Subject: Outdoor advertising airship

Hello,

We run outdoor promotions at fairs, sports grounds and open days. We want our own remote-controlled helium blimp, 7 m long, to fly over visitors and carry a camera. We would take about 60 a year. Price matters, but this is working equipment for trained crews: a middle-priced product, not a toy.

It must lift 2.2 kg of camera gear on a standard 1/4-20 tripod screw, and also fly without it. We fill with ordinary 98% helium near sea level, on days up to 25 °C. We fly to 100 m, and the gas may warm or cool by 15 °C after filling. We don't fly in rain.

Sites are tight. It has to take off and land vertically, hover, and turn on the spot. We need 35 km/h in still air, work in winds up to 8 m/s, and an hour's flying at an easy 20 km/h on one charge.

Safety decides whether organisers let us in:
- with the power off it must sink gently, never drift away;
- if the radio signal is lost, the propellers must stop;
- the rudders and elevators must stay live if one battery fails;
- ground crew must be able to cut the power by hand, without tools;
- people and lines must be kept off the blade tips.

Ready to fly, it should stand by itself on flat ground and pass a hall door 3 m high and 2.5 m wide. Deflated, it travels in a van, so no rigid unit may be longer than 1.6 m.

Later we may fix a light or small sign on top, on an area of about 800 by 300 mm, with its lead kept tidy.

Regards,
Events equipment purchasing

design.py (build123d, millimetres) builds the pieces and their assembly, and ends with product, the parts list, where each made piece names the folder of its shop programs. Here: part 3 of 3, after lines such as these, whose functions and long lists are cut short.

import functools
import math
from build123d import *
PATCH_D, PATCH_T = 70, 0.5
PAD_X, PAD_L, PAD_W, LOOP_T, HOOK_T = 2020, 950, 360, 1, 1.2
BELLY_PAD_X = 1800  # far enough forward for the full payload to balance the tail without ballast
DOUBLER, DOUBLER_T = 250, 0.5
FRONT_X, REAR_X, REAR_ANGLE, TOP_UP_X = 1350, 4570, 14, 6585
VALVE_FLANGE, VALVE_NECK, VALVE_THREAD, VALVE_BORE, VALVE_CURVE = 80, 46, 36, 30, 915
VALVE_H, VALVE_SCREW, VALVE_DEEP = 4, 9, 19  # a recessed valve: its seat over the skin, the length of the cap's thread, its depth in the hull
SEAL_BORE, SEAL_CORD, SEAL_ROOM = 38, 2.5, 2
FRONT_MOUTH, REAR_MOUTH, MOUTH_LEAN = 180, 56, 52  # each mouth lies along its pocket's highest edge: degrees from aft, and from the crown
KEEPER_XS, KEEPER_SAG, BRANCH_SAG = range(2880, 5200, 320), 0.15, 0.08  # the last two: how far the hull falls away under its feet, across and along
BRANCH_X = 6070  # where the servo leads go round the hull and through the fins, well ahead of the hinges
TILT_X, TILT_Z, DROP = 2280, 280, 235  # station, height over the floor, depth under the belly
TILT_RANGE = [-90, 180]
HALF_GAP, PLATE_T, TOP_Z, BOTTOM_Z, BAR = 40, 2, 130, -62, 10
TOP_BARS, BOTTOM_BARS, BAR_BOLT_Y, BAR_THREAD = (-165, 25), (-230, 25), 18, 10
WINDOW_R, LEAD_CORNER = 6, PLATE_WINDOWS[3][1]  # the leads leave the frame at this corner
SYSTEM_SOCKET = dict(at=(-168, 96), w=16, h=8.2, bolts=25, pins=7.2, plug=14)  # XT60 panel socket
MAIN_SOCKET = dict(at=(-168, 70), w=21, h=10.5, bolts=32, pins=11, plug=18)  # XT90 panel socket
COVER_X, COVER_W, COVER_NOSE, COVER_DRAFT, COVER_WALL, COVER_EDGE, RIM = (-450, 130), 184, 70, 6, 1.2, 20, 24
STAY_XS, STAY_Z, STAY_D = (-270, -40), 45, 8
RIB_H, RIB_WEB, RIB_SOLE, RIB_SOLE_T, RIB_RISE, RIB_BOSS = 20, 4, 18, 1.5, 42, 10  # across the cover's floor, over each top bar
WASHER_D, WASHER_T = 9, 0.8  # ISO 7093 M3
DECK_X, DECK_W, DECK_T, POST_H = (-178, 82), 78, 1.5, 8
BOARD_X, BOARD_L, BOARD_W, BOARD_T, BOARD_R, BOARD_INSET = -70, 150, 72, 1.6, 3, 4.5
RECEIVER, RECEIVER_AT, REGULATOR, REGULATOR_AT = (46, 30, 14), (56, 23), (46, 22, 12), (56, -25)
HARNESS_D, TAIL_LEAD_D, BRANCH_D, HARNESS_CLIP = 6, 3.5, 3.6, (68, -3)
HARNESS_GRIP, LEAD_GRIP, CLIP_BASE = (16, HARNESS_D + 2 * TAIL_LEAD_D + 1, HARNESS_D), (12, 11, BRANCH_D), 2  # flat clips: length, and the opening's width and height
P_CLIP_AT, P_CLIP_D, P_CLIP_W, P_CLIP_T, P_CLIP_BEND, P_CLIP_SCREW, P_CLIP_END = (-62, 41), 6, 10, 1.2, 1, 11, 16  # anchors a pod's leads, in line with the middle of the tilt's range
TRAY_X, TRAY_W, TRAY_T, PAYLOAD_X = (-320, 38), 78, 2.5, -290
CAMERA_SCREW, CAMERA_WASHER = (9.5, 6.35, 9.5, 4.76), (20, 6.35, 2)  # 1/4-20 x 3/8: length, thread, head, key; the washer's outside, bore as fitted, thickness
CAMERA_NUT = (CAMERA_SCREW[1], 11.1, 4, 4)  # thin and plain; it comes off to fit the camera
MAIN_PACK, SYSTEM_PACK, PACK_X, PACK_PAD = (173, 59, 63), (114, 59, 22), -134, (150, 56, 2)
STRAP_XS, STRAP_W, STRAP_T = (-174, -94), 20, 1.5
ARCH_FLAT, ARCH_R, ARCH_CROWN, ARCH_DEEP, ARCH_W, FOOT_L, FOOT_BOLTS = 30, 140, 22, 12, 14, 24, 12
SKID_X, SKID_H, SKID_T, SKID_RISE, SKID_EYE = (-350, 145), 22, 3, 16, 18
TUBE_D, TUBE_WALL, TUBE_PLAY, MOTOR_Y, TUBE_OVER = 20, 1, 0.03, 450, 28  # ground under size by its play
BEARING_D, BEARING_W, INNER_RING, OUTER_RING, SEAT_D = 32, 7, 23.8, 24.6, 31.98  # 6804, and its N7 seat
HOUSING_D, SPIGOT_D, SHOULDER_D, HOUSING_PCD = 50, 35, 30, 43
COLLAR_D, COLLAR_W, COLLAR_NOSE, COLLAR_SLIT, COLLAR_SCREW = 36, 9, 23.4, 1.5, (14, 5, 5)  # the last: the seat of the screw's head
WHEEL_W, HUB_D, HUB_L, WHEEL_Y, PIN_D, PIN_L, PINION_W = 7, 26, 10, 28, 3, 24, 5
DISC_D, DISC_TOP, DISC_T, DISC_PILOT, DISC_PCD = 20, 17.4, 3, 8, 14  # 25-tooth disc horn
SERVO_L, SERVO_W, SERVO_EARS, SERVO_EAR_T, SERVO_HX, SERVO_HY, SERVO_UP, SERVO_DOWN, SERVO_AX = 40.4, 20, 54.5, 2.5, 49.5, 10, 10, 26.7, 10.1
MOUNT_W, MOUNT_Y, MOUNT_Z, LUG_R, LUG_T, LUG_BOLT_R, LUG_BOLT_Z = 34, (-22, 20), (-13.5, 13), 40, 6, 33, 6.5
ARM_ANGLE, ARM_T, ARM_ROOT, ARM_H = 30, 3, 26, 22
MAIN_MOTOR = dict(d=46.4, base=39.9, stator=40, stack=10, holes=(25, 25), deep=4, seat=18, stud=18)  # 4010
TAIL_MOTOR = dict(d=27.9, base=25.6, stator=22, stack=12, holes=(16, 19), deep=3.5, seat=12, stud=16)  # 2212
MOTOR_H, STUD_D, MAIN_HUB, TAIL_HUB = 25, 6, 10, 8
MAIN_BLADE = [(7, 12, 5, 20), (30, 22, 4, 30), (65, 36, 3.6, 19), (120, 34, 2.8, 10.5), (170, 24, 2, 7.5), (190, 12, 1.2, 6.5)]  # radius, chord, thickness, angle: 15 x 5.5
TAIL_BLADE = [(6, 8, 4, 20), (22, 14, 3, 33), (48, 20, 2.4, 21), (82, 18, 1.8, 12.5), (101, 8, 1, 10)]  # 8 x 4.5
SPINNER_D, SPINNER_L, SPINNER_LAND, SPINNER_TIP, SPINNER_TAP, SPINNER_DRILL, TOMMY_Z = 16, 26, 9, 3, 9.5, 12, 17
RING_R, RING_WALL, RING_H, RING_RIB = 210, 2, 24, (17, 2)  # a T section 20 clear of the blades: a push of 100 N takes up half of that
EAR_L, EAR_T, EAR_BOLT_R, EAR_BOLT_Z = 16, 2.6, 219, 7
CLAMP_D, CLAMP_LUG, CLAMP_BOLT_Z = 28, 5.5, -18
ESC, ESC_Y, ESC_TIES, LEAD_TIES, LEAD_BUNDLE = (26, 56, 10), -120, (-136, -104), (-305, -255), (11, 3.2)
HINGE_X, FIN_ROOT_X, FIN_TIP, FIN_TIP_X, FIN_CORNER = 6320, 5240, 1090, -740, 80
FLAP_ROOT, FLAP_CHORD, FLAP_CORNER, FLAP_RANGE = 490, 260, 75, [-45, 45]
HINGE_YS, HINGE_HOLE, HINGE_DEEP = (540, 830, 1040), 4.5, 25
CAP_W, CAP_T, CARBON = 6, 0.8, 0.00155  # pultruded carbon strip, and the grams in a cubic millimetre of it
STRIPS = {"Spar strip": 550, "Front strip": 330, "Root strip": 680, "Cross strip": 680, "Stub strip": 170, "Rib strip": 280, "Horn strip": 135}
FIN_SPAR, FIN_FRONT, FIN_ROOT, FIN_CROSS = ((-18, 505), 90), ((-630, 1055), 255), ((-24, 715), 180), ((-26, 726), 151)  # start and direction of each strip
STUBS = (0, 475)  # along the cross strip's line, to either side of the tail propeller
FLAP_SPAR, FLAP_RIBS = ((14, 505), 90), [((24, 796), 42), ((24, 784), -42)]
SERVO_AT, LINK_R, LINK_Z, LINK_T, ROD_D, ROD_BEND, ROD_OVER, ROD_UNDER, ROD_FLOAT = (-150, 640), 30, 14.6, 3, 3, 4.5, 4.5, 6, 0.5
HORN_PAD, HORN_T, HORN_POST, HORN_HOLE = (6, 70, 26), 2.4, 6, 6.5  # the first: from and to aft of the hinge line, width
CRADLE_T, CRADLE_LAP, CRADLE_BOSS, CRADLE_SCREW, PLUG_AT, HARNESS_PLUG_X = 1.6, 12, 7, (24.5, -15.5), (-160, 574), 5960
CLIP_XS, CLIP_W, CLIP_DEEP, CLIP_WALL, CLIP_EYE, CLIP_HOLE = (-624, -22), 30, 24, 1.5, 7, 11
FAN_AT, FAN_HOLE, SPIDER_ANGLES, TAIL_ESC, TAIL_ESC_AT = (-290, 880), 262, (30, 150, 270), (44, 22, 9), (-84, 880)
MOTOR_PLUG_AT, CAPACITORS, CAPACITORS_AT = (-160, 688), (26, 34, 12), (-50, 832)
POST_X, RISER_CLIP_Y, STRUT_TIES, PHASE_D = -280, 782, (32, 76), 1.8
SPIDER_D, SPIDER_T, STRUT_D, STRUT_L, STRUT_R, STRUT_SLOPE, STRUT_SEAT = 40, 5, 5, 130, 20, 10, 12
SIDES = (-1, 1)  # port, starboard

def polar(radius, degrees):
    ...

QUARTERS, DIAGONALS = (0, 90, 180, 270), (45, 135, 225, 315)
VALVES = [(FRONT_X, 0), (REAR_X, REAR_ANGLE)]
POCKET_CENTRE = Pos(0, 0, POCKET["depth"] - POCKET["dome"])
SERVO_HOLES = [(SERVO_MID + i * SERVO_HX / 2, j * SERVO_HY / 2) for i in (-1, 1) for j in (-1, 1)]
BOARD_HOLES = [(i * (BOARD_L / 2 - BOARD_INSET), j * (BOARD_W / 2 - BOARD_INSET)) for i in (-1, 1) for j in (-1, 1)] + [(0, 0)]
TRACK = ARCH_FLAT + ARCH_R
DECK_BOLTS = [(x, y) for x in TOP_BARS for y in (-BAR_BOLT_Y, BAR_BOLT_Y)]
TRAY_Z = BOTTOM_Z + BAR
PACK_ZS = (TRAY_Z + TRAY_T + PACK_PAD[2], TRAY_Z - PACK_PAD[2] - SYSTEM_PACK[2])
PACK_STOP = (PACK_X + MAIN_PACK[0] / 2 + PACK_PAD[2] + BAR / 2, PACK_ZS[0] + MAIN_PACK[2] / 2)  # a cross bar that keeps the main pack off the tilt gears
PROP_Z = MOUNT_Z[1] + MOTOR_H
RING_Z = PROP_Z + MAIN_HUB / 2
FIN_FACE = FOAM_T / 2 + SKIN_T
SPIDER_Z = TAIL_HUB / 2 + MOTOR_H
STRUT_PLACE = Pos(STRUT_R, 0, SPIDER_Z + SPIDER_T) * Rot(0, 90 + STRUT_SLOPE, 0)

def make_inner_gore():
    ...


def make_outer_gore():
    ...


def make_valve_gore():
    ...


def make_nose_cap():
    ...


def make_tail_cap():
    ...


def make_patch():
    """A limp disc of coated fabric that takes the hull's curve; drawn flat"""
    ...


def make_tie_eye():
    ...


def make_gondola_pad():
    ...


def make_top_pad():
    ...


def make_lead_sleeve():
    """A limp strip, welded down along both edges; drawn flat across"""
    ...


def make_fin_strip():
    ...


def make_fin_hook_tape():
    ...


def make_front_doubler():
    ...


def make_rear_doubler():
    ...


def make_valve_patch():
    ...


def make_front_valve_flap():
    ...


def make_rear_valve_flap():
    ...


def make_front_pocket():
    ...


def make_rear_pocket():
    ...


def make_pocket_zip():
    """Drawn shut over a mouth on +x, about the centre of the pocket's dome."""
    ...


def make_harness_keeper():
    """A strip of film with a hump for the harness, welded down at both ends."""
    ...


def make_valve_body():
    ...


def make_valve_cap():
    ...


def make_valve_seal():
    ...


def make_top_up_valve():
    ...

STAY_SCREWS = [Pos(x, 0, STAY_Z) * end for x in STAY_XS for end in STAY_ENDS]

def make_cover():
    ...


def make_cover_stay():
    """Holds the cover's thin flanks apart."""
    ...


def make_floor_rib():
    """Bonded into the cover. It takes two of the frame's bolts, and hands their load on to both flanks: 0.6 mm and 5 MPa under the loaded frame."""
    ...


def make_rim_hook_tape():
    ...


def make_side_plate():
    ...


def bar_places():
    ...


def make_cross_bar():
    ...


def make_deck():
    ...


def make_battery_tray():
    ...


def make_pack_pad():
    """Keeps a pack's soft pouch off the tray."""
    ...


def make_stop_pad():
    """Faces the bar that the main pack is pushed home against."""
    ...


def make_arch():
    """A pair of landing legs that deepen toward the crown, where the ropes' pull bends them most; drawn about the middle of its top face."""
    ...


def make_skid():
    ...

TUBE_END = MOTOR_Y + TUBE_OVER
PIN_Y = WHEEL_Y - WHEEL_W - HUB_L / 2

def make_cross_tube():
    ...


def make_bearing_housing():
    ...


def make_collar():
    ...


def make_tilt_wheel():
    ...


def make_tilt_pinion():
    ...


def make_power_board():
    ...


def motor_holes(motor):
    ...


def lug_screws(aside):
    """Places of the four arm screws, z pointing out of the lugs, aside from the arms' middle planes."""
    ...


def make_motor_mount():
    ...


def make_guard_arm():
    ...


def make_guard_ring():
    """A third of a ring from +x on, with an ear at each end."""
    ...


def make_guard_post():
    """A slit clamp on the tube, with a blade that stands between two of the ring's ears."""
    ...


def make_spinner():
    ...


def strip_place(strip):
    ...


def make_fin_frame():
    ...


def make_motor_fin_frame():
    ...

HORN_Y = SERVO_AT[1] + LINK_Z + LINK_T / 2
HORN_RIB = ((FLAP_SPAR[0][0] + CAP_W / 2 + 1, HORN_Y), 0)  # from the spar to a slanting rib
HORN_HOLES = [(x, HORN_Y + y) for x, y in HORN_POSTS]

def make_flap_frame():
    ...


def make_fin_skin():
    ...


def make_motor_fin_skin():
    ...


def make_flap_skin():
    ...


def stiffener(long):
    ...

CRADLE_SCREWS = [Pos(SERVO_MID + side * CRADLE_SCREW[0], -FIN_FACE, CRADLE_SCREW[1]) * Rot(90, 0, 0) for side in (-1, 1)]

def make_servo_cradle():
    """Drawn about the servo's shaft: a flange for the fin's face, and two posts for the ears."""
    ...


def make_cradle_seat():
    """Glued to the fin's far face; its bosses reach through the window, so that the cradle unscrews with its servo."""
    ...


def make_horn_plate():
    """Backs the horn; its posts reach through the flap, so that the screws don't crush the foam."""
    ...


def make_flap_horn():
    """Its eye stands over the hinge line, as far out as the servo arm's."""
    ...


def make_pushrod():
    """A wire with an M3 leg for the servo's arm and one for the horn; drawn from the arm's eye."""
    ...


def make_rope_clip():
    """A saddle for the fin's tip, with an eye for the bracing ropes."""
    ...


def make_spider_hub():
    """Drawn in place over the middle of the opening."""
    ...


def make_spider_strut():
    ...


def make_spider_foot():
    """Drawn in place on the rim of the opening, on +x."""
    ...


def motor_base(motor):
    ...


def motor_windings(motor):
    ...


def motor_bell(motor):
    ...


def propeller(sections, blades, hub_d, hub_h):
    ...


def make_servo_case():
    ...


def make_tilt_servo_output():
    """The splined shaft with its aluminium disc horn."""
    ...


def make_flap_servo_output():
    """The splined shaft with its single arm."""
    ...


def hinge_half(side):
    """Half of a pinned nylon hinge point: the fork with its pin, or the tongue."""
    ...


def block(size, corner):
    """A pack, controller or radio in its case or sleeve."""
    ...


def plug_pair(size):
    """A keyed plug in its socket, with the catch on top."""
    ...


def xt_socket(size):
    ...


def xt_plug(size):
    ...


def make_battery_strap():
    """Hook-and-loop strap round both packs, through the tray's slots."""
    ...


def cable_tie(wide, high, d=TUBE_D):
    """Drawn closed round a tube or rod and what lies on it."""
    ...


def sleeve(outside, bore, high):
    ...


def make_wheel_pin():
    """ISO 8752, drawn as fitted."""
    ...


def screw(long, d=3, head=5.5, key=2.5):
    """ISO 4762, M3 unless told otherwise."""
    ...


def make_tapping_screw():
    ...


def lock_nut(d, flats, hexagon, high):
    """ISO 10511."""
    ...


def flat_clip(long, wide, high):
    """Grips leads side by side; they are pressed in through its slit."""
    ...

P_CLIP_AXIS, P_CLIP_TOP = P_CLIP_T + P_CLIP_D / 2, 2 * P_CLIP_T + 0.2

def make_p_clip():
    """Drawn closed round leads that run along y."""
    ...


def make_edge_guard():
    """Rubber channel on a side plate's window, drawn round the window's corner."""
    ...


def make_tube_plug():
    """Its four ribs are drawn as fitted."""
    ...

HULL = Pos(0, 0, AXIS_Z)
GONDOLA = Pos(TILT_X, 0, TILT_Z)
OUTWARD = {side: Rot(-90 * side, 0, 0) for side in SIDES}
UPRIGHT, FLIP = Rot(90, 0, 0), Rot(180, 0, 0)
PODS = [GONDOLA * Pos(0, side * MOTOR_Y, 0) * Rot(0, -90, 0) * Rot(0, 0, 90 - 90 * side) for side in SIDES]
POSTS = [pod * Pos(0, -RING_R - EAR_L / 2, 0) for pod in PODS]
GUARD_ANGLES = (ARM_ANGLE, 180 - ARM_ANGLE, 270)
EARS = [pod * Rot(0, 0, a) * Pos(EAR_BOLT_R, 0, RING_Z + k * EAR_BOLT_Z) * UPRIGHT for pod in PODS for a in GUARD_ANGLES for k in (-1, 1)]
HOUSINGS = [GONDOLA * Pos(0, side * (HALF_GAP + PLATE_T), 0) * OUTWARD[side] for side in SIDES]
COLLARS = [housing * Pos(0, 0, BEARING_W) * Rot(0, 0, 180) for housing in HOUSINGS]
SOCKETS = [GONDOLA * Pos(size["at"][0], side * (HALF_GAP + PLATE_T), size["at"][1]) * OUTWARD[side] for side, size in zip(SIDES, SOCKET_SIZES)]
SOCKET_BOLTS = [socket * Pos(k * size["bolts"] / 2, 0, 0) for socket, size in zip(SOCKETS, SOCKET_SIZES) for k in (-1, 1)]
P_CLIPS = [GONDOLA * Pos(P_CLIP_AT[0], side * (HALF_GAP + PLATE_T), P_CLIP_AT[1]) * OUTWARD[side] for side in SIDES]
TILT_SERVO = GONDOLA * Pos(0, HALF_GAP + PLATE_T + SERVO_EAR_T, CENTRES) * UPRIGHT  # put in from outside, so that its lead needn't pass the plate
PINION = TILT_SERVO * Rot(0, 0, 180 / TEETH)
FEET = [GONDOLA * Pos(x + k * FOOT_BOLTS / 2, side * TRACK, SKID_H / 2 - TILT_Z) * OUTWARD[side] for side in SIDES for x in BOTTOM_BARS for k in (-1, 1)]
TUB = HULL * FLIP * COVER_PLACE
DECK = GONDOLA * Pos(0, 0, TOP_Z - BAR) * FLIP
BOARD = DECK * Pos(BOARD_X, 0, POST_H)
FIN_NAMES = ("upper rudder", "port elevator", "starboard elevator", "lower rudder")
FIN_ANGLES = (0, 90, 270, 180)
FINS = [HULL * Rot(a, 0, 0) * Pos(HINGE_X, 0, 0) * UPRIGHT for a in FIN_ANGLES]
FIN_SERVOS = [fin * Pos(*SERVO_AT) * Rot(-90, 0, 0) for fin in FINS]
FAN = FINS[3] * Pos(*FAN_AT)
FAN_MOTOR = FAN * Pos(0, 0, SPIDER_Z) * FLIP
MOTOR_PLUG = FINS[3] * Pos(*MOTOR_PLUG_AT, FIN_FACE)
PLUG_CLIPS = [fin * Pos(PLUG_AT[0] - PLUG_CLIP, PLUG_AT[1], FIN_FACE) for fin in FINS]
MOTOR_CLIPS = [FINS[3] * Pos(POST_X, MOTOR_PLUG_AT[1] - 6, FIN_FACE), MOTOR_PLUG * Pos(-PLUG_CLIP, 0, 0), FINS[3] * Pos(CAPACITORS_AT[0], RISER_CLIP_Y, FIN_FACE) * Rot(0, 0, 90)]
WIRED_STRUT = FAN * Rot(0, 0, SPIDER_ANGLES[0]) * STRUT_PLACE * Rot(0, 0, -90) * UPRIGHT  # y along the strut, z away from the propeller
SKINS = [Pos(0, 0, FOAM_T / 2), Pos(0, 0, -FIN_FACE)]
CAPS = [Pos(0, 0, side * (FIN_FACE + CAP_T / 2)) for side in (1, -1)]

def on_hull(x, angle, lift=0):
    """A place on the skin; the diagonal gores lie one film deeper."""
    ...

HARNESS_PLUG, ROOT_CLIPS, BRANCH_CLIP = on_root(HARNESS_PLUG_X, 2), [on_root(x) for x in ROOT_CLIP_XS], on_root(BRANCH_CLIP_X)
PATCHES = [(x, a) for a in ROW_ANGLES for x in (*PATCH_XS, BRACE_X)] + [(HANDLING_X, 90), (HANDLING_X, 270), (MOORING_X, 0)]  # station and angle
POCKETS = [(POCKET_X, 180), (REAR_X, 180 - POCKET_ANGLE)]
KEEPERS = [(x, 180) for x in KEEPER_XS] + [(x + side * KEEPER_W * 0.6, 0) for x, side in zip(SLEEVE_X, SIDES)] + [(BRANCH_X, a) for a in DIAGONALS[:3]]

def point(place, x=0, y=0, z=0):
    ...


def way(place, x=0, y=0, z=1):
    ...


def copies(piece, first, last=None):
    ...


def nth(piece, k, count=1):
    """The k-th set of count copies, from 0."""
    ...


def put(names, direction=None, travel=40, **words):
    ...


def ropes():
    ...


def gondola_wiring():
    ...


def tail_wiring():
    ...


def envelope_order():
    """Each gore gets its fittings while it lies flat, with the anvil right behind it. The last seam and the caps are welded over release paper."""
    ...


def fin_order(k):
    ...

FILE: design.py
def gondola_order():
    """Every screw that goes into a tapped hole is set with medium thread locker."""
    up, down, ahead = [0, 0, 1], [0, 0, -1], [-1, 0, 0]
    steps, joins, walls = [], [], []
    for k, side in enumerate(SIDES):
        out, inward, n = [0, side, 0], [0, -side, 0], k + 1
        walls.append([put(f"Side plate-{n}"), put(f"Bearing housing-{n}", out), put(nth("Housing screw", k, 4), inward), put([f"Bearing outer ring-{n}", f"Bearing inner ring-{n}"], out),
                      put(("Battery socket-1", "Main socket-1")[k], out), put(nth("Socket screw", k, 2), out), put(nth("Socket nut", k, 2), inward),
                      put(f"Edge guard-{n}", [-1, 0, 1], 10), *[put(f"{piece}-{n}", out) for piece in ("P-clip", "P-clip washer", "P-clip screw")], put(f"P-clip nut-{n}", inward)])
        joins.append([f"Edge guard-{n}", f"Side plate-{n}", "glue"])
        joins += [[f"Bearing outer ring-{n}", f"Bearing housing-{n}", "press"], [f"Bearing inner ring-{n}", "Cross tube-1", "glue"]]  # removable retaining compound
    port, starboard = [0, -1, 0], [0, 1, 0]
    steps += walls[1] + [put(["Tilt servo-1", "Tilt servo output-1"], starboard, 50), put(copies("Tilt servo screw", 1, 4), starboard), put(copies("Tilt servo nut", 1, 4), port),
                         put("Tilt pinion-1", port), put(copies("Pinion screw", 1, 4), port), put(copies("Cross bar", 1, 5), port), put(nth("Bar screw", 1, 5), starboard),
                         {"group": "shaft", "steps": [put("Cross tube-1"), put("Tilt wheel-1", starboard, TUBE_END), put("Wheel pin-1", ahead)]}, put("@shaft", port, TUBE_END + 20),
                         {"group": "port wall", "steps": walls[0]}, put("@port wall", port, TUBE_END), put(nth("Bar screw", 0, 5), port)]
    joins += [["Wheel pin-1", "Tilt wheel-1", "press"]]
    for k, (side, pod) in enumerate(zip(SIDES, PODS)):
        out, n = [0, side, 0], k + 1
        steps += [put(f"Collar-{n}", out, TUBE_END), put(f"Collar screw-{n}", way(COLLARS[k], 0, 1, 0), 20), put(f"Guard post-{n}", out, 2 * RING_R), put(f"Motor mount-{n}", out, 70), put(f"Tube plug-{n}", out, 20),
                  put([f"Main motor {part}-{n}" for part in ("base", "windings", "bell")], way(pod)), put(nth("Motor screw", k, 4), way(pod, z=-1))]
        for j in range(2):
            facing = way(pod * lug_screws(0)[2 * j])
            steps += [put(nth("Guard arm", 2 * k + j), facing, 10), put(nth("Arm screw", 2 * k + j, 2), facing, 15)]
        steps += [put(name, way(pod)) for name in nth("Guard ring", k, 3)]
        for j in range(3 * k, 3 * k + 3):
            steps += [put(nth("Ring screw", j, 2), way(EARS[2 * j]), 20), put(nth("Ring nut", j, 2), way(EARS[2 * j], z=-1), 10)]
        steps += [put(f"Clamp screw-{n}", way(pod, 1, 0, 0), 25), put(f"Clamp nut-{n}", way(pod, -1, 0, 0), 10), put(f"Main controller-{n}", way(pod)),
                  put(nth("Controller tie", k, 2) + nth("Lead tie", k, 2), in_place="tied"), put(f"Main propeller-{n}", way(pod)), put(f"Spinner-{n}", way(pod))]
        joins += [[f"{piece}-{n}", "Cross tube-1", how] for piece, how in (("Collar", "clamp"), ("Guard post", "clamp"), ("Tube plug", "press"), ("Motor mount", "glue"))]  # the glue is retaining compound
        joins += [[tie, held, "tie"] for tie in nth("Controller tie", k, 2) for held in ("Cross tube-1", f"Main controller-{n}")] + [[tie, "Cross tube-1", "tie"] for tie in nth("Lead tie", k, 2)]
    steps += [put("Battery tray-1", ahead, 400), put("Camera washer-1", down, 20), put("Camera screw-1", up, 20), put("Camera nut-1", down, 10), put("Pack pad-1", up, 20), put("Pack pad-2", down, 20), put("Stop pad-1", ahead, 20), put(copies("Arch", 1, 2), down),
              put(nth("Arch screw", 0, 2), up), put(nth("Arch nut", 0, 2), down, 10), put(nth("Arch screw", 1, 2), down), put(nth("Arch nut", 1, 2), up, 10)]
    for k, side in enumerate(SIDES):
        steps += [put(f"Skid-{k + 1}", [0, side, 0]), put(nth("Skid screw", k, 4), [0, side, 0]), put(nth("Skid nut", k, 4), [0, -side, 0], 10)]
    cover = [put("Cover-1"), put(copies("Floor rib", 1, 2), up, 160), put(copies("Cover stay", 1, 2), up, 100), *[put(f"Stay screw-{n}", way(TUB * place), 15) for n, place in enumerate(STAY_SCREWS, 1)]]
    deck = [put("Deck-1"), put(copies("Standoff", 1, 5), up, 15), put(["Power board-1", "Receiver-1", "Regulator-1", "Harness clip-1"], down), put(copies("Board screw", 1, 5), down)]
    steps += [{"group": "deck", "steps": deck}, put("@deck", [1, 0, 0], 240), {"group": "cover", "steps": cover}, put("@cover", up),
              put(copies("Deck washer", 1, 4), up, 130), put(copies("Deck screw", 1, 4), up, 130), put(copies("Deck nut", 1, 2), path=[[0, 0, -50], [-120, 0, 0]]),
              put(copies("Deck nut", 3, 4), down, 10), put("Rim hook tape-1", up)]
    joins += [[name, "Deck-1", "press"] for name in copies("Standoff", 1, 5)] + [["Rim hook tape-1", "Cover-1", "glue"], ["Stop pad-1", "Cross bar-5", "glue"]]
    joins += [[name, "Cover-1", "glue"] for name in copies("Floor rib", 1, 2)]  # toughened epoxy, on floor and flanks
    joins += [[name, "Deck-1", "glue"] for name in ("Receiver-1", "Regulator-1", "Harness clip-1")] + [[name, "Battery tray-1", "glue"] for name in copies("Pack pad", 1, 2)]  # adhesive tape
    joins += [["Camera washer-1", "Battery tray-1", "glue"], ["Camera screw-1", "Camera washer-1", "press"]]  # the rubber grips the screw while its nut is off
    packs = [{"put": ["Main pack-1"], "path": [[0, 0, 10], [-250, 0, 0]]}, put("System pack-1", down), put(copies("Battery strap", 1, 2), in_place="threaded"), put("Battery plug-1", port), put("Main plug-1", starboard)]
    joins += [[strap, held, "tie"] for strap in copies("Battery strap", 1, 2) for held in ("Main pack-1", "System pack-1", "Battery tray-1")]
    joins += [[f"{pack} plug-1", f"{pack} socket-1", "press"] for pack in ("Battery", "Main")]
    return [{"group": "gondola", "steps": steps}, put("@gondola", down, 100), *packs], joins


def made(name, material, finish, **words):
    return {name: {"folder": name.lower().replace(" ", "_"), "material": material, "finish": finish, **words}}


def bought(name, what, material=None, finish=None, grams=None, **words):
    return {name: {"bought": what, **{key: value for key, value in dict(material=material, finish=finish, grams=grams).items() if value}, **words}}


def thread(male, d, pitch, start, end):
    return {"male": male, "d": d, "pitch": pitch, "from": list(start), "to": list(end)}


def motor_pieces(name, what, motor, grams):
    return {**bought(f"{name} base", what, "aluminium 7075", "black anodised", grams[0], threads=[thread(False, 3, 0.5, (x, y, 0), (x, y, motor["deep"])) for x, y in motor_holes(motor)]),
            **bought(f"{name} windings", what, "copper on silicon steel", "copper", grams[1]),
            **bought(f"{name} bell", what, "aluminium and steel", "black anodised", grams[2], threads=[thread(True, STUD_D, 1, (0, 0, MOTOR_H), (0, 0, MOTOR_H + motor["stud"]))])}


if __name__ == "__main__":
    inner_gore, outer_gore, patch, pocket_zip, tie_eye, keeper = make_inner_gore(), make_outer_gore(), make_patch(), make_pocket_zip(), make_tie_eye(), make_harness_keeper()
    fin_strip, fin_hook, valve_body, valve_cap, valve_seal = make_fin_strip(), make_fin_hook_tape(), make_valve_body(), make_valve_cap(), make_valve_seal()
    side_plate, cross_bar, arch, skid, housing, collar = make_side_plate(), make_cross_bar(), make_arch(), make_skid(), make_bearing_housing(), make_collar()
    mount, guard_arm, guard_ring, guard_post, spinner = make_motor_mount(), make_guard_arm(), make_guard_ring(), make_guard_post(), make_spinner()
    main_base, main_windings, main_bell, main_propeller = motor_base(MAIN_MOTOR), motor_windings(MAIN_MOTOR), motor_bell(MAIN_MOTOR), propeller(MAIN_BLADE, 2, 22, MAIN_HUB)
    fin_frame, fin_film, motor_fin_film, flap_frame, flap_film = make_fin_frame(), make_fin_skin(), make_motor_fin_skin(), make_flap_frame(), make_flap_skin()
    spar_strip, front_strip, root_strip, cross_strip, stub_strip, rib_strip, horn_strip = map(stiffener, STRIPS.values())
    cradle, seat, horn, pushrod, rope_clip, strut, foot = make_servo_cradle(), make_cradle_seat(), make_flap_horn(), make_pushrod(), make_rope_clip(), make_spider_strut(), make_spider_foot()
    servo_case, servo_arm, fork, tongue, servo_plug = make_servo_case(), make_flap_servo_output(), hinge_half(-1), hinge_half(1), plug_pair((30, 10, 7))
    outer_ring, inner_ring, standoff = sleeve(BEARING_D, OUTER_RING, BEARING_W), sleeve(INNER_RING, TUBE_D, BEARING_W), sleeve(4.2, 3, POST_H)
    controller, controller_tie, lead_tie, strap = block(ESC, 1), cable_tie(ESC[0], ESC[2]), cable_tie(*LEAD_BUNDLE), make_battery_strap()
    washer, nut, tapping_screw = sleeve(WASHER_D, 3.2, WASHER_T), lock_nut(3, 5.5, 2.4, 4), make_tapping_screw()
    stay, horn_plate, tube_plug, pack_pad = make_cover_stay(), make_horn_plate(), make_tube_plug(), make_pack_pad()

    floor_rib, edge_guard, p_clip, harness_clip, lead_clip = make_floor_rib(), make_edge_guard(), make_p_clip(), flat_clip(*HARNESS_GRIP), flat_clip(*LEAD_GRIP)
    strut_tie, m4_washer, m4_nut = cable_tie(3 * PHASE_D + 0.2, PHASE_D, STRUT_D), sleeve(WASHER_D, 4.3, WASHER_T), lock_nut(4, 7, 3.2, 5)
    valves = [on_hull(*spot, DOUBLER_T) for spot in VALVES]
    arch_grip = ARCH_CROWN + BAR + TRAY_T
    arch_bolts = [GONDOLA * Pos(x, y, 0) * head for x, head in zip(BOTTOM_BARS, (Pos(0, 0, TRAY_Z + TRAY_T), Pos(0, 0, BOTTOM_Z - ARCH_CROWN) * FLIP))
                  for y in (-BAR_BOLT_Y, BAR_BOLT_Y)]  # the front heads are on top, where the main pack slides in
    deck_bolts = [GONDOLA * Pos(x, y, TOP_Z) for x, y in DECK_BOLTS]
    clamp_bolts = [post * Pos(0, 0, CLAMP_BOLT_Z) * Rot(0, 90, 0) for post in POSTS]

    assembly = Compound(children=[
        *[HULL * Rot(a, 0, 0) * inner_gore for a in DIAGONALS],  # Inner gore
        *[HULL * Rot(a, 0, 0) * outer_gore for a in QUARTERS[1:]],  # Outer gore
        HULL * make_valve_gore(),  # Valve gore-1
        HULL * make_nose_cap(),  # Nose cap-1
        HULL * make_tail_cap(),  # Tail cap-1
        *[on_hull(*spot) * patch for spot in PATCHES],  # Patch
        *[on_hull(*spot, PATCH_T) * tie_eye for spot in PATCHES],  # Tie eye
        on_hull(BELLY_PAD_X + PAD_L / 2, 180) * make_gondola_pad(),  # Gondola pad-1
        on_hull(PAD_X + PAD_L / 2, 0) * make_top_pad(),  # Top pad-1
        HULL * make_lead_sleeve(),  # Lead sleeve-1
        *[HULL * Rot(a, 0, 0) * fin_strip for a in FIN_ANGLES],  # Fin strip
        on_hull(*VALVES[0]) * make_front_doubler(),  # Front doubler-1
        on_hull(*VALVES[1]) * make_rear_doubler(),  # Rear doubler-1
        *[place * valve_body for place in valves],  # Valve body
        *[place * Pos(0, 0, VALVE_H + SEAL_ROOM / 2) * valve_seal for place in valves],  # Valve seal
        *[place * Pos(0, 0, VALVE_H) * valve_cap for place in valves],  # Valve cap
        valves[0] * make_front_valve_flap(),  # Front valve flap-1
        valves[1] * make_rear_valve_flap(),  # Rear valve flap-1
        on_hull(TOP_UP_X, 0) * make_valve_patch(),  # Valve patch-1
        on_hull(TOP_UP_X, 0, PATCH_T) * make_top_up_valve(),  # Top-up valve-1
        on_hull(*POCKETS[0]) * make_front_pocket(),  # Front pocket-1
        on_hull(*POCKETS[1]) * make_rear_pocket(),  # Rear pocket-1
        *[on_hull(*spot) * POCKET_CENTRE * Rot(0, 0, toward) * pocket_zip for spot, toward in zip(POCKETS, (FRONT_MOUTH, REAR_MOUTH))],  # Pocket zip
        *[(on_hull(x, a, -BRANCH_SAG) * Rot(0, 0, 90) if x == BRANCH_X else on_hull(x, a, -KEEPER_SAG)) * keeper for x, a in KEEPERS],  # Harness keeper

        TUB * make_cover(),  # Cover-1
        TUB * make_rim_hook_tape(),  # Rim hook tape-1
        *[GONDOLA * Pos(x, 0, TOP_Z + COVER_WALL) * floor_rib for x in TOP_BARS],  # Floor rib
        *[TUB * Pos(x, 0, STAY_Z) * stay for x in STAY_XS],  # Cover stay
        *[TUB * place * tapping_screw for place in STAY_SCREWS],  # Stay screw
        *[GONDOLA * Pos(0, y, 0) * UPRIGHT * side_plate for y in (-HALF_GAP, HALF_GAP + PLATE_T)],  # Side plate
        *[GONDOLA * Pos(x, 0, z) * cross_bar for x, z in bar_places()],  # Cross bar
        *[place * Pos(x, -side * z, 0) * screw(10) for side, place in zip(SIDES, HOUSINGS) for x, z in bar_places()],  # Bar screw
        DECK * make_deck(),  # Deck-1
        *[place * Pos(0, 0, COVER_WALL + RIB_H) * washer for place in deck_bolts],  # Deck washer
        *[place * Pos(0, 0, COVER_WALL + RIB_H + WASHER_T) * screw(40) for place in deck_bolts],  # Deck screw
        *[place * Pos(0, 0, -BAR - DECK_T) * FLIP * nut for place in deck_bolts],  # Deck nut
        *[BOARD * Pos(x, y, -POST_H) * standoff for x, y in BOARD_HOLES],  # Standoff
        BOARD * make_power_board(),  # Power board-1
        *[BOARD * Pos(x, y, BOARD_T) * screw(8) for x, y in BOARD_HOLES],  # Board screw
        DECK * Pos(*RECEIVER_AT, DECK_T) * block(RECEIVER, 2),  # Receiver-1
        DECK * Pos(*REGULATOR_AT, DECK_T) * block(REGULATOR, 2),  # Regulator-1
        *[place * harness_clip for place in (DECK * Pos(*HARNESS_CLIP, DECK_T), *ROOT_CLIPS)],  # Harness clip
        *[GONDOLA * Pos(LEAD_CORNER[0], side * (HALF_GAP + PLATE_T / 2), LEAD_CORNER[1]) * UPRIGHT * edge_guard for side in SIDES],  # Edge guard
        *[place * p_clip for place in P_CLIPS],  # P-clip
        *[place * Pos(P_CLIP_SCREW, 0, P_CLIP_TOP) * m4_washer for place in P_CLIPS],  # P-clip washer
        *[place * Pos(P_CLIP_SCREW, 0, P_CLIP_TOP + WASHER_T) * screw(12, 4, 7, 3) for place in P_CLIPS],  # P-clip screw
        *[place * Pos(P_CLIP_SCREW, 0, -PLATE_T) * FLIP * m4_nut for place in P_CLIPS],  # P-clip nut
        SOCKETS[0] * xt_socket(SYSTEM_SOCKET),  # Battery socket-1
        SOCKETS[1] * xt_socket(MAIN_SOCKET),  # Main socket-1
        *[place * Pos(0, 0, 3) * screw(10) for place in SOCKET_BOLTS],  # Socket screw
        *[place * Pos(0, 0, -PLATE_T) * FLIP * Rot(0, 0, 30) * nut for place in SOCKET_BOLTS],  # Socket nut
        SOCKETS[0] * Pos(0, 0, 3) * xt_plug(SYSTEM_SOCKET),  # Battery plug-1
        SOCKETS[1] * Pos(0, 0, 3) * xt_plug(MAIN_SOCKET),  # Main plug-1
        GONDOLA * Pos(0, 0, TRAY_Z) * make_battery_tray(),  # Battery tray-1
        GONDOLA * Pos(PAYLOAD_X, 0, TRAY_Z - CAMERA_WASHER[2]) * sleeve(*CAMERA_WASHER),  # Camera washer-1
        GONDOLA * Pos(PAYLOAD_X, 0, TRAY_Z + TRAY_T) * screw(*CAMERA_SCREW),  # Camera screw-1
        GONDOLA * Pos(PAYLOAD_X, 0, TRAY_Z - CAMERA_WASHER[2]) * FLIP * lock_nut(*CAMERA_NUT),  # Camera nut-1
        *[GONDOLA * Pos(PACK_X, 0, z) * pack_pad for z in (TRAY_Z + TRAY_T, TRAY_Z - PACK_PAD[2])],  # Pack pad
        GONDOLA * Pos(PACK_STOP[0] - BAR / 2, 0, PACK_STOP[1]) * Rot(0, -90, 0) * make_stop_pad(),  # Stop pad-1
        GONDOLA * Pos(PACK_X, 0, PACK_ZS[0]) * block(MAIN_PACK, 3),  # Main pack-1
        GONDOLA * Pos(PACK_X, 0, PACK_ZS[1]) * block(SYSTEM_PACK, 3),  # System pack-1
        *[GONDOLA * Pos(x, 0, TRAY_Z) * strap for x in STRAP_XS],  # Battery strap
        *[GONDOLA * Pos(x, 0, BOTTOM_Z) * arch for x in BOTTOM_BARS],  # Arch
        *[place * screw(40) for place in arch_bolts],  # Arch screw
        *[place * Pos(0, 0, -arch_grip) * FLIP * nut for place in arch_bolts],  # Arch nut
        *[GONDOLA * Pos(0, side * (TRACK + SKID_T / 2), -TILT_Z) * UPRIGHT * skid for side in SIDES],  # Skid
        *[place * Pos(0, 0, SKID_T) * screw(20) for place in FEET],  # Skid screw
        *[place * Pos(0, 0, -ARCH_DEEP) * FLIP * nut for place in FEET],  # Skid nut

        *[place * housing for place in HOUSINGS],  # Bearing housing
        *[place * Pos(*polar(HOUSING_PCD / 2, a), -PLATE_T) * FLIP * screw(8) for place in HOUSINGS for a in DIAGONALS],  # Housing screw
        *[place * outer_ring for place in HOUSINGS],  # Bearing outer ring
        *[place * inner_ring for place in HOUSINGS],  # Bearing inner ring
        TILT_SERVO * servo_case,  # Tilt servo-1
        *[TILT_SERVO * Pos(x, y, 0) * FLIP * screw(10) for x, y in SERVO_HOLES],  # Tilt servo screw
        *[TILT_SERVO * Pos(x, y, SERVO_EAR_T + PLATE_T) * Rot(0, 0, 30) * nut for x, y in SERVO_HOLES],  # Tilt servo nut
        PINION * make_tilt_servo_output(),  # Tilt servo output-1
        PINION * Pos(0, 0, DISC_TOP) * make_tilt_pinion(),  # Tilt pinion-1
        *[PINION * Pos(*polar(DISC_PCD / 2, a), DISC_TOP + PINION_W) * screw(8) for a in QUARTERS],  # Pinion screw
        GONDOLA * make_cross_tube(),  # Cross tube-1
        GONDOLA * Pos(0, WHEEL_Y, 0) * UPRIGHT * make_tilt_wheel(),  # Tilt wheel-1
        GONDOLA * Pos(-PIN_L / 2, PIN_Y, 0) * Rot(0, 90, 0) * make_wheel_pin(),  # Wheel pin-1
        *[place * collar for place in COLLARS],  # Collar
        *[place * Pos(*COLLAR_SCREW) * Rot(-90, 0, 0) * screw(14) for place in COLLARS],  # Collar screw
        *[GONDOLA * Pos(0, side * TUBE_END, 0) * OUTWARD[side] * tube_plug for side in SIDES],  # Tube plug

        *[pod * mount for pod in PODS],  # Motor mount
        *[pod * Pos(0, 0, MOUNT_Z[1]) * main_base for pod in PODS],  # Main motor base
        *[pod * Pos(0, 0, MOUNT_Z[1]) * main_windings for pod in PODS],  # Main motor windings
        *[pod * Pos(0, 0, MOUNT_Z[1]) * main_bell for pod in PODS],  # Main motor bell
        *[pod * Pos(x, y, MOUNT_Z[0]) * FLIP * screw(30) for pod in PODS for x, y in motor_holes(MAIN_MOTOR)],  # Motor screw
        *[pod * Pos(0, 0, PROP_Z) * main_propeller for pod in PODS],  # Main propeller
        *[pod * Pos(0, 0, PROP_Z + MAIN_HUB) * spinner for pod in PODS],  # Spinner
        *[pod * Rot(0, 0, a) * UPRIGHT * guard_arm for pod in PODS for a in GUARD_ANGLES[:2]],  # Guard arm
        *[pod * place * screw(8) for pod in PODS for place in lug_screws(-ARM_T / 2)],  # Arm screw
        *[place * guard_post for place in POSTS],  # Guard post
        *[place * Pos(0, 0, CLAMP_LUG) * screw(16) for place in clamp_bolts],  # Clamp screw
        *[place * Pos(0, 0, -CLAMP_LUG) * FLIP * Rot(0, 0, 30) * nut for place in clamp_bolts],  # Clamp nut
        *[pod * Pos(0, 0, RING_Z) * Rot(0, 0, a) * guard_ring for pod in PODS for a in GUARD_ANGLES],  # Guard ring
        *[place * Pos(0, 0, ARM_T / 2 + EAR_T) * screw(14) for place in EARS],  # Ring screw
        *[place * Pos(0, 0, -ARM_T / 2 - EAR_T) * FLIP * nut for place in EARS],  # Ring nut
        *[pod * Pos(0, ESC_Y, TUBE_D / 2) * controller for pod in PODS],  # Main controller
        *[pod * Pos(0, y, 0) * controller_tie for pod in PODS for y in ESC_TIES],  # Controller tie
        *[pod * Pos(0, y, 0) * lead_tie for pod in PODS for y in LEAD_TIES],  # Lead tie

        *[HULL * Rot(a, 0, 0) * fin_hook for a in FIN_ANGLES],  # Fin hook tape
        *[fin * fin_frame for fin in FINS[:3]],  # Fin frame
        FINS[3] * make_motor_fin_frame(),  # Motor fin frame-1
        *[fin * face * fin_film for fin in FINS[:3] for face in SKINS],  # Fin skin
        *[FINS[3] * face * motor_fin_film for face in SKINS],  # Motor fin skin
        *[fin * flap_frame for fin in FINS],  # Flap frame
        *[fin * face * flap_film for fin in FINS for face in SKINS],  # Flap skin
        *[fin * face * strip_place(spar) * spar_strip for spar in (FIN_SPAR, FLAP_SPAR) for fin in FINS for face in CAPS],  # Spar strip
        *[fin * face * strip_place(FIN_FRONT) * front_strip for fin in FINS for face in CAPS],  # Front strip
        *[fin * face * strip_place(FIN_ROOT) * root_strip for fin in FINS for face in CAPS],  # Root strip
        *[fin * face * strip_place(FIN_CROSS) * cross_strip for fin in FINS[:3] for face in CAPS],  # Cross strip
        *[FINS[3] * face * strip_place(FIN_CROSS) * Pos(along, 0) * stub_strip for face in CAPS for along in STUBS],  # Stub strip
        *[fin * face * strip_place(rib) * rib_strip for fin in FINS for face in CAPS for rib in FLAP_RIBS],  # Rib strip
        *[fin * face * strip_place(HORN_RIB) * horn_strip for fin in FINS for face in CAPS],  # Horn strip
        *[fin * Pos(0, y, 0) * fork for fin in FINS for y in HINGE_YS],  # Hinge fork
        *[fin * Pos(0, y, 0) * tongue for fin in FINS for y in HINGE_YS],  # Hinge tongue
        *[fin * Pos(x, FIN_TIP, 0) * rope_clip for fin in FINS for x in CLIP_XS],  # Rope clip
        *[place * seat for place in FIN_SERVOS],  # Cradle seat
        *[place * cradle for place in FIN_SERVOS],  # Servo cradle
        *[place * spot * Pos(0, 0, CRADLE_T) * tapping_screw for place in FIN_SERVOS for spot in CRADLE_SCREWS],  # Cradle screw
        *[place * servo_case for place in FIN_SERVOS],  # Flap servo
        *[place * servo_arm for place in FIN_SERVOS],  # Flap servo output
        *[place * Pos(x, y, SERVO_EAR_T) * tapping_screw for place in FIN_SERVOS for x, y in SERVO_HOLES],  # Servo screw
        *[fin * Pos(0, HORN_Y, 0) * horn for fin in FINS],  # Flap horn
        *[fin * Pos(0, HORN_Y, 0) * horn_plate for fin in FINS],  # Horn plate
        *[fin * Pos(x, y, FIN_FACE + HORN_T) * tapping_screw for fin in FINS for x, y in HORN_HOLES],  # Horn screw
        *[fin * Pos(SERVO_AT[0], HORN_Y, LINK_R) * pushrod for fin in FINS],  # Pushrod
        *[fin * Pos(x, HORN_Y - LINK_T / 2 - ROD_FLOAT, LINK_R) * UPRIGHT * nut for fin in FINS for x in (SERVO_AT[0], 0)],  # Rod nut
        *[fin * Pos(*PLUG_AT, FIN_FACE) * servo_plug for fin in FINS],  # Servo plug
        HARNESS_PLUG * plug_pair((36, 16, 10)),  # Harness plug-1
        MOTOR_PLUG * block((24, 10.2, 5.2), 1),  # Motor plug-1
        FINS[3] * Pos(*TAIL_ESC_AT, FIN_FACE) * block(TAIL_ESC, 1),  # Tail controller-1
        FINS[3] * Pos(*CAPACITORS_AT, FIN_FACE) * block(CAPACITORS, 4),  # Capacitor pack-1
        *[place * lead_clip for place in (*PLUG_CLIPS, BRANCH_CLIP, *MOTOR_CLIPS)],  # Lead clip
        *[WIRED_STRUT * Pos(0, y, 0) * strut_tie for y in STRUT_TIES],  # Strut tie
        FAN * make_spider_hub(),  # Spider hub-1
        *[FAN * Rot(0, 0, a) * STRUT_PLACE * strut for a in SPIDER_ANGLES],  # Spider strut
        *[FAN * Rot(0, 0, a) * foot for a in SPIDER_ANGLES],  # Spider foot
        FAN_MOTOR * motor_base(TAIL_MOTOR),  # Tail motor base-1
        FAN_MOTOR * motor_windings(TAIL_MOTOR),  # Tail motor windings-1
        FAN_MOTOR * motor_bell(TAIL_MOTOR),  # Tail motor bell-1
        *[FAN * Pos(x, y, SPIDER_Z + SPIDER_T) * screw(8) for x, y in motor_holes(TAIL_MOTOR)],  # Tail motor screw
        FAN_MOTOR * Pos(0, 0, MOTOR_H) * propeller(TAIL_BLADE, 4, 18, TAIL_HUB),  # Tail propeller-1
        FAN_MOTOR * Pos(0, 0, MOTOR_H + TAIL_HUB) * lock_nut(STUD_D, 10, 5.2, 7),  # Propeller nut-1
    ])

    WHITE, BLACK, LILAC, ANODISED, ALU = "#f4f4f2 plastic", "black plastic", "#d6d2ea plastic", "black anodised", "aluminium 6061-T6"
    HOOK_AND_LOOP, HINGE = "self-adhesive hook-and-loop fastener", "pinned nylon hinge point 4.5 x 54"
    TILT_SERVO_NAME, FLAP_SERVO_NAME = "digital servo 40 x 20 with disc horn, 270 deg, 7.4 V, 3.2 N m", "metal-geared digital servo 40 x 20 with a 30 mm aluminium arm, 7.4 V, 3.2 N m"
    VALVE = "weld-in fill valve for inflatables, 30 bore, with screw cap"
    pieces = {}
    for entry in [
        *[made(name, "fabric", WHITE) for name in ("Inner gore", "Outer gore", "Valve gore", "Nose cap", "Tail cap")],
        *[made(name, "fabric", WHITE) for name in ("Patch", "Valve patch", "Front doubler", "Rear doubler", "Front pocket", "Rear pocket", "Harness keeper",
                                                   "Lead sleeve", "Front valve flap", "Rear valve flap")],
        bought("Pocket zip", "weldable coated zip no. 5, closed ends, 140 long, with locking slider", "fabric", WHITE, 5),
        bought("Tie eye", "weld-on tie eye for inflatables, base 32", "TPU", "#8d8d92 plastic", 2.5),
        *[bought(name, HOOK_AND_LOOP, "fabric", LILAC, 120) for name in ("Gondola pad", "Top pad")], bought("Rim hook tape", HOOK_AND_LOOP, "fabric", LILAC, 14),
        bought("Fin strip", HOOK_AND_LOOP, "fabric", LILAC, 19), bought("Fin hook tape", HOOK_AND_LOOP, "fabric", LILAC, 11),
        bought("Valve body", VALVE, "TPU", WHITE, 30, threads=[thread(False, VALVE_THREAD, 2, (0, 0, VALVE_H), (0, 0, -VALVE_SCREW))]),
        bought("Valve cap", VALVE, "PP", WHITE, 12, threads=[thread(True, VALVE_THREAD, 2, (0, 0, 0), (0, 0, -VALVE_SCREW))]),
        bought("Valve seal", f"ORING {SEAL_BORE}x{SEAL_CORD}", "rubber NBR"),
        bought("Top-up valve", "weld-on mouth valve for inflatables, 9 bore, with stopper", "TPU", WHITE, 4),
        made("Cover", "ABS", WHITE), made("Cover stay", "PA12", BLACK), made("Floor rib", "PA12", BLACK), made("Side plate", ALU, ANODISED), made("Deck", "aluminium 5052-H32", "aluminium"), made("Battery tray", ALU, ANODISED),
        made("Cross bar", ALU, "aluminium"), made("Arch", "PA12", WHITE), made("Skid", "aluminium 7075-T6", ANODISED), made("Power board", "FR4", "green"),
        made("Pack pad", "foam", "black rubber"), made("Stop pad", "foam", "black rubber"),
        bought("Camera washer", "self-adhesive rubber washer 20 x 2, bore 6", "rubber EPDM", "black rubber", 0.7),
        bought("Camera nut", "thin nylon hexagon nut 1/4-20 UNC, 11.1 across flats, 4 high", "PA6", BLACK, 0.3, threads=[thread(False, CAMERA_NUT[0], 1.27, (0, 0, 0), (0, 0, CAMERA_NUT[3]))]),
        bought("Camera screw", "socket head screw 1/4-20 UNC x 3/8", "stainless steel 304", "stainless steel", 5.4,
               threads=[thread(True, CAMERA_SCREW[1], 1.27, (0, 0, -CAMERA_SCREW[0]), (0, 0, -TRAY_T - CAMERA_WASHER[2]))]),
        made("Cross tube", ALU, "aluminium"), made("Bearing housing", ALU, "aluminium"), made("Collar", ALU, "aluminium"),
        made("Tilt wheel", "aluminium 7075-T6", "aluminium"), made("Tilt pinion", "brass C360", "brass"), made("Motor mount", ALU, ANODISED),
        made("Spinner", ALU, "aluminium", threads=[thread(False, STUD_D, 1, (0, 0, 0), (0, 0, SPINNER_TAP))]),
        made("Guard arm", "aluminium 7075-T6", ANODISED), made("Guard post", "PA12", BLACK), made("Guard ring", "PA12", BLACK),
        *[made(name, "foam", WHITE) for name in ("Fin frame", "Motor fin frame", "Flap frame")],
        *[made(name, "PET", WHITE) for name in ("Fin skin", "Motor fin skin", "Flap skin")],
        *[bought(name, f"pultruded carbon strip {CAP_W} x {CAP_T}, cut {long} long", "carbon fibre", BLACK, round(long * CAP_W * CAP_T * CARBON, 1)) for name, long in STRIPS.items()],
        bought("Spider strut", f"pultruded carbon rod dia. {STRUT_D}, cut {STRUT_L} long", "carbon fibre", BLACK, 4),
        *[made(name, "PA12", BLACK) for name in ("Servo cradle", "Cradle seat", "Flap horn", "Horn plate", "Rope clip", "Spider hub", "Spider foot")],
        made("Pushrod", "stainless steel 304", "stainless steel", threads=[thread(True, ROD_D, 0.5, (x, -LINK_T / 2 - ROD_UNDER, 0), (x, -LINK_T / 2, 0)) for x in (0, -SERVO_AT[0])]),
        motor_pieces("Main motor", "brushless outrunner motor 4010, 370 KV, 25 V 22 A, M6 propeller stud", MAIN_MOTOR, (16.5, 49.6, 56)),
        motor_pieces("Tail motor", "brushless outrunner motor 2212, 920 KV, 12.6 V 15 A, M6 propeller stud", TAIL_MOTOR, (7.4, 22.3, 23.3)),
        bought("Main propeller", "propeller 15 x 5.5, two blades, bore 6", "PA6-GF30", "#ff6a2a plastic", 32),
        bought("Tail propeller", "reversible propeller 8 x 4.5, four blades, bore 6", "PA6-GF30", "#ff6a2a plastic", 14),
        bought("Tilt servo", TILT_SERVO_NAME, "PA6-GF30", BLACK, 63.8),
        bought("Tilt servo output", TILT_SERVO_NAME, "aluminium", "aluminium", 4, threads=[thread(False, 3, 0.5, (*polar(DISC_PCD / 2, a), DISC_TOP), (*polar(DISC_PCD / 2, a), DISC_TOP - DISC_T)) for a in QUARTERS]),
        bought("Flap servo", FLAP_SERVO_NAME, "PA6-GF30", BLACK, 63.8), bought("Flap servo output", FLAP_SERVO_NAME, "aluminium", "aluminium", 4.5),
        bought("Hinge fork", HINGE, "PA6", "white plastic", 0.5), bought("Hinge tongue", HINGE, "PA6", "white plastic", 0.5),
        bought("Main controller", "brushless speed controller 6S 40 A, opto-coupled, arms at zero throttle only, with low-voltage cut-off", "FR4", "#2a3f9a plastic", 38),
        bought("Tail controller", "reversible brushless speed controller 3S 20 A, opto-coupled, with low-voltage cut-off", "FR4", "#c8c8cc plastic", 22),
        bought("Capacitor pack", "in-line capacitor pack for speed controllers, 3 x 1000 uF 25 V low-ESR, 7 milliohm, 6.5 A ripple", "FR4", BLACK, 13),
        bought("Receiver", "radio receiver 2.4 GHz, 10 channels, 7.4 V, with fail-safe", "ABS", BLACK, 18),
        bought("Regulator", "dual-battery switching regulator, two inputs of 9 to 30 V, 7.4 V 12 A out, 20 A peak", "FR4", "#2a3f9a plastic", 36),
        bought("Main pack", "lithium-polymer battery pack 6S 22.2 V 8 Ah, with 60 A protection board, thermistor and balance lead", "lithium polymer", "#26262a plastic", 1210),
        bought("System pack", "lithium-polymer battery pack 3S 11.1 V 4 Ah, with 30 A protection board, thermistor and balance lead", "lithium polymer", "#26262a plastic", 335),
        bought("Battery strap", "battery strap 20 x 400, webbing with buckle", "fabric", BLACK, 8),
        bought("Battery socket", "XT60 panel socket, 60 A", "PA6", "#e8c020 plastic", 7), bought("Battery plug", "XT60 plug, 60 A", "PA6", "#e8c020 plastic", 4),
        bought("Main socket", "XT90 panel socket, 90 A", "PA6", "#e8c020 plastic", 12), bought("Main plug", "XT90 anti-spark plug, 90 A", "PA6", "#e8c020 plastic", 8),
        bought("Servo plug", "Micro-Fit connector pair, 3 ways, 8 A a way", "PA6", BLACK, 3), bought("Harness plug", "Micro-Fit connector pair, 10 ways, 8 A a way", "PA6", BLACK, 8),
        bought("Motor plug", "XT30 connector pair, 30 A", "PA6", "#e8c020 plastic", 2), bought("Tube plug", "ribbed end plug for tube dia. 20 x 1-2", "LDPE", BLACK, 1.5),
        bought("Harness clip", "self-adhesive nylon flat cable clip, 14 x 6", "PA6", BLACK, 1), bought("Controller tie", "nylon cable tie, 3.6 wide", "PA6", BLACK, 0.5), bought("Lead tie", "nylon cable tie, 3.6 wide", "PA6", BLACK, 0.4),
        bought("Lead clip", "self-adhesive nylon flat cable clip, 11 x 3.6", "PA6", BLACK, 0.6), bought("Strut tie", "nylon cable tie, 3.6 wide", "PA6", BLACK, 0.2),
        bought("P-clip", "nylon P-clip 6 mm, 10 wide, M4, black", "PA6", BLACK, 0.65, flexible=True), bought("P-clip screw", "ISO4762 M4x12"), bought("P-clip washer", "ISO7089 M4"), bought("P-clip nut", "ISO10511 M4"),
        bought("Edge guard", "self-adhesive rubber edge channel for 2 mm sheet, 4 x 5, cut 75 long", "rubber EPDM", "black rubber", 1.1),
        bought("Wheel pin", "slotted spring pin ISO 8752 3 x 24, heavy duty, 6.32 kN", "spring steel", "oiled spring steel", 0.8, flexible=True),
        bought("Bearing outer ring", "BEARING 6804"), bought("Bearing inner ring", "BEARING 6804"), bought("Standoff", "STANDOFF M3x8"),
        bought("Propeller nut", "ISO7040 M6"), bought("Deck washer", "large washer ISO7093 M3, 9 x 0.8", "steel", "zinc steel", 0.35),
        *[bought(f"{use} screw", "TAPPING 2.9x9.5") for use in ("Servo", "Cradle", "Horn", "Stay")],
        *[bought(f"{use} screw", f"ISO4762 M3x{long}") for long, uses in ((8, ("Board", "Housing", "Pinion", "Arm", "Tail motor")), (10, ("Bar", "Socket", "Tilt servo")),
                                                                         (14, ("Collar", "Ring")), (16, ("Clamp",)), (20, ("Skid",)), (30, ("Motor",)), (40, ("Deck", "Arch"))) for use in uses],
        *[bought(f"{use} nut", "ISO10511 M3") for use in ("Deck", "Socket", "Arch", "Skid", "Tilt servo", "Clamp", "Ring", "Rod")],
    ]:
        pieces.update(entry)

    on_tube = {"Cross tube": 1, "Tilt wheel": 1, "Wheel pin": 1, "Collar": 2, "Collar screw": 2, "Tube plug": 2, "Bearing inner ring": 2, "Motor mount": 2, "Main motor base": 2, "Main motor windings": 2,
               "Motor screw": 8, "Guard arm": 4, "Arm screw": 8, "Guard post": 2, "Clamp screw": 2, "Clamp nut": 2, "Guard ring": 6, "Ring screw": 12, "Ring nut": 12,
               "Main controller": 2, "Controller tie": 4, "Lead tie": 4}
    bodies = {"frame": ["Inner gore-1"], "tilt": [name for piece, count in on_tube.items() for name in copies(piece, 1, count)],
              "tilt pinion": ["Tilt servo output-1", "Tilt pinion-1", *copies("Pinion screw", 1, 4)], "tail propeller": ["Tail motor bell-1", "Tail propeller-1", "Propeller nut-1"]}
    joints = [{"name": "tilt", "type": "hinge", "on": "frame", "moves": "tilt", "at": point(GONDOLA), "axis": [0, 1, 0], "range": TILT_RANGE},
              {"name": "tilt pinion", "type": "hinge", "on": "frame", "moves": "tilt pinion", "at": point(PINION, z=DISC_TOP), "axis": [0, 1, 0]},
              {"name": "tail propeller", "type": "hinge", "on": "frame", "moves": "tail propeller", "at": point(FAN_MOTOR, z=MOTOR_H / 2), "axis": way(FAN_MOTOR)}]
    drives = [{"joint": "tilt", "by": ["Tilt servo-1", "Tilt servo output-1"], "rated": 1, "peak": 3, "speed": 120},
              {"joint": "tail propeller", "by": ["Tail motor base-1", "Tail motor bell-1"], "rated": 0.1, "peak": 0.15, "speed": 48000}]
    loops = []

    for k, (name, pod) in enumerate(zip(("port propeller", "starboard propeller"), PODS)):
        bodies[name] = [f"{piece}-{k + 1}" for piece in ("Main motor bell", "Main propeller", "Spinner")]
        joints.append({"name": name, "type": "hinge", "on": "tilt", "moves": name, "at": point(pod, z=MOUNT_Z[1] + MOTOR_H / 2), "axis": way(pod)})
        drives.append({"joint": name, "by": [f"Main motor base-{k + 1}", f"Main motor bell-{k + 1}"], "rated": 0.35, "peak": 0.55, "speed": 39000})
    for k, (name, fin) in enumerate(zip(FIN_NAMES, FINS)):
        axis = [0, 0, 1] if "rudder" in name else [0, 1, 0]
        bodies[name] = [*nth("Flap frame", k), *nth("Flap skin", k, 2), *nth("Spar strip", 4 + k, 2), *nth("Rib strip", k, 4), *nth("Horn strip", k, 2),
                        *nth("Hinge tongue", k, 3), *nth("Flap horn", k), *nth("Horn plate", k), *nth("Horn screw", k, 4)]
        bodies[f"{name} arm"], bodies[f"{name} rod"] = nth("Flap servo output", k), nth("Pushrod", k) + nth("Rod nut", k, 2)
        joints += [{"name": name, "type": "hinge", "on": "frame", "moves": name, "at": point(fin, 0, HINGE_YS[1]), "axis": axis, "range": FLAP_RANGE},
                   {"name": f"{name} arm", "type": "hinge", "on": "frame", "moves": f"{name} arm", "at": point(fin, SERVO_AT[0], SERVO_AT[1] + SERVO_UP), "axis": axis},
                   {"name": f"{name} rod", "type": "hinge", "on": f"{name} arm", "moves": f"{name} rod", "at": point(fin, SERVO_AT[0], HORN_Y, LINK_R), "axis": axis}]
        loops.append({"between": [f"{name} rod", name], "at": point(fin, 0, HORN_Y, LINK_R), "axis": axis})
        drives.append({"joint": name, "by": [f"Flap servo-{k + 1}", f"Flap servo output-{k + 1}"], "rated": 1, "peak": 2.5, "speed": 300})
    stages = [envelope_order(), *map(fin_order, range(4)), gondola_order()]

    def flying(seconds, tilt, elevator, rudder, turns, tail_turns):
        return {"move": {"tilt": tilt, "port elevator": elevator, "starboard elevator": elevator, "upper rudder": rudder, "lower rudder": rudder,
                         "port propeller": 360 * turns, "starboard propeller": 360 * turns, "tail propeller": 360 * tail_turns}, "seconds": seconds}

    product = {
        "name": "Remote-controlled helium airship, 7 m",
        "yearly": 60,
        "pieces": pieces,
        "bodies": bodies,
        "joins": [join for _, joins in stages for join in joins],
        "joints": joints,
        "loops": loops,
        "couples": [{"follows": "tilt pinion", "drive": "tilt", "ratio": -1, "between": ["Tilt pinion-1", "Tilt wheel-1"]}],
        "drives": drives,
        "tools": [{"on": "Battery tray-1", "at": point(GONDOLA, PAYLOAD_X, 0, TRAY_Z), "payload_kg": 2.2}],
        "balances": True,
        # Main rail: protected 6S pack, 22.2 V, 48 A peak -> starboard XT90 socket -> board, a 30 A fuse for each drive -> two 40 A controllers (22 A each, 3 mm leads) -> three phases to each main motor.
        # Tail rail: protected 3S pack, 11.1 V -> port XT60 socket -> board's 15 A fuse -> two leads of 2.5 mm2 -> XT30 plug -> capacitor pack -> 20 A tail controller (10 A, 14.5 peak, which loses 0.8 V) -> three phases to the tail motor.
        # The capacitors lie 40 mm from the controller and take the chopped current that the 4 m leads can't pass: 4.4 of their 6.5 A at 10 A and half duty.
        # Control feeds: each pack -> a 10 A fuse -> its own input of the regulator, so that the ship is still steered when either pack or any drive fails.
        # Servo rail: regulator, 7.4 V, 12 A -> board -> a 7.5 A fuse and a harness core each for the rudders and the elevators -> branch and plug of each flap servo (1.1 A at full throw, with 6.7 V at the farthest; 4 A stalled);
        # and by a resettable fuse each to the tilt servo (4 A stalled, its own lead) and to the receiver (ribbon).
        # Signals: receiver -> ribbon -> board -> tilt servo, both main controllers, and by the harness the tail controller and four flap servos. Each servo reads its own potentiometer.
        # Stop: the receiver's fail-safe zeroes the throttles, and pulling the two battery plugs cuts every drive; a lamp by the main socket shows that its rail is live. There are no brakes, fans or other sensors.
        # The servo cable has two feeds and three returns of 0.5 mm2 and five signal cores, each branch three of 0.5 mm2; these, the ribbon and the controllers' signal leads are each drawn as one cable
        "cables": ropes() + gondola_wiring() + tail_wiring(),
        "order": [step for steps, _ in stages for step in steps],
        "show": [flying(1.2, 90, 0, 0, 3, 0), flying(1.2, 20, -40, 0, 6, 0), flying(1.2, 0, 0, 40, 9, 4), flying(1.2, -45, 40, -40, 12, 0), flying(1.4, 150, 0, 0, 15, -3), flying(1, 0, 0, 0, 17, -4)],
        "carries": [{"on": ["Battery tray-1"], "newtons": 22}],
        # The hull holds 14.95 m3 about station 3220. At sea level it lifts 15.8 kg with pure helium at 15 C, and 14.95 kg with 98% at 25 C; ballast makes it 1.2 kg heavy on either.
        # With ropes and cables the ship weighs 13.1 kg at station 3440. The full payload balances it without ballast at 15.3 kg, which is 0.35 kg heavy on the warm day.
        # Without payload it wants at most 2.4 kg of steel shot in the front pocket (about 0.55 litres) and 1.5 kg in the rear one.
        "spec": {"grams": 13000, "volts": 22.2, "run_hours": 1, "size": [7000, None, None]},
    }
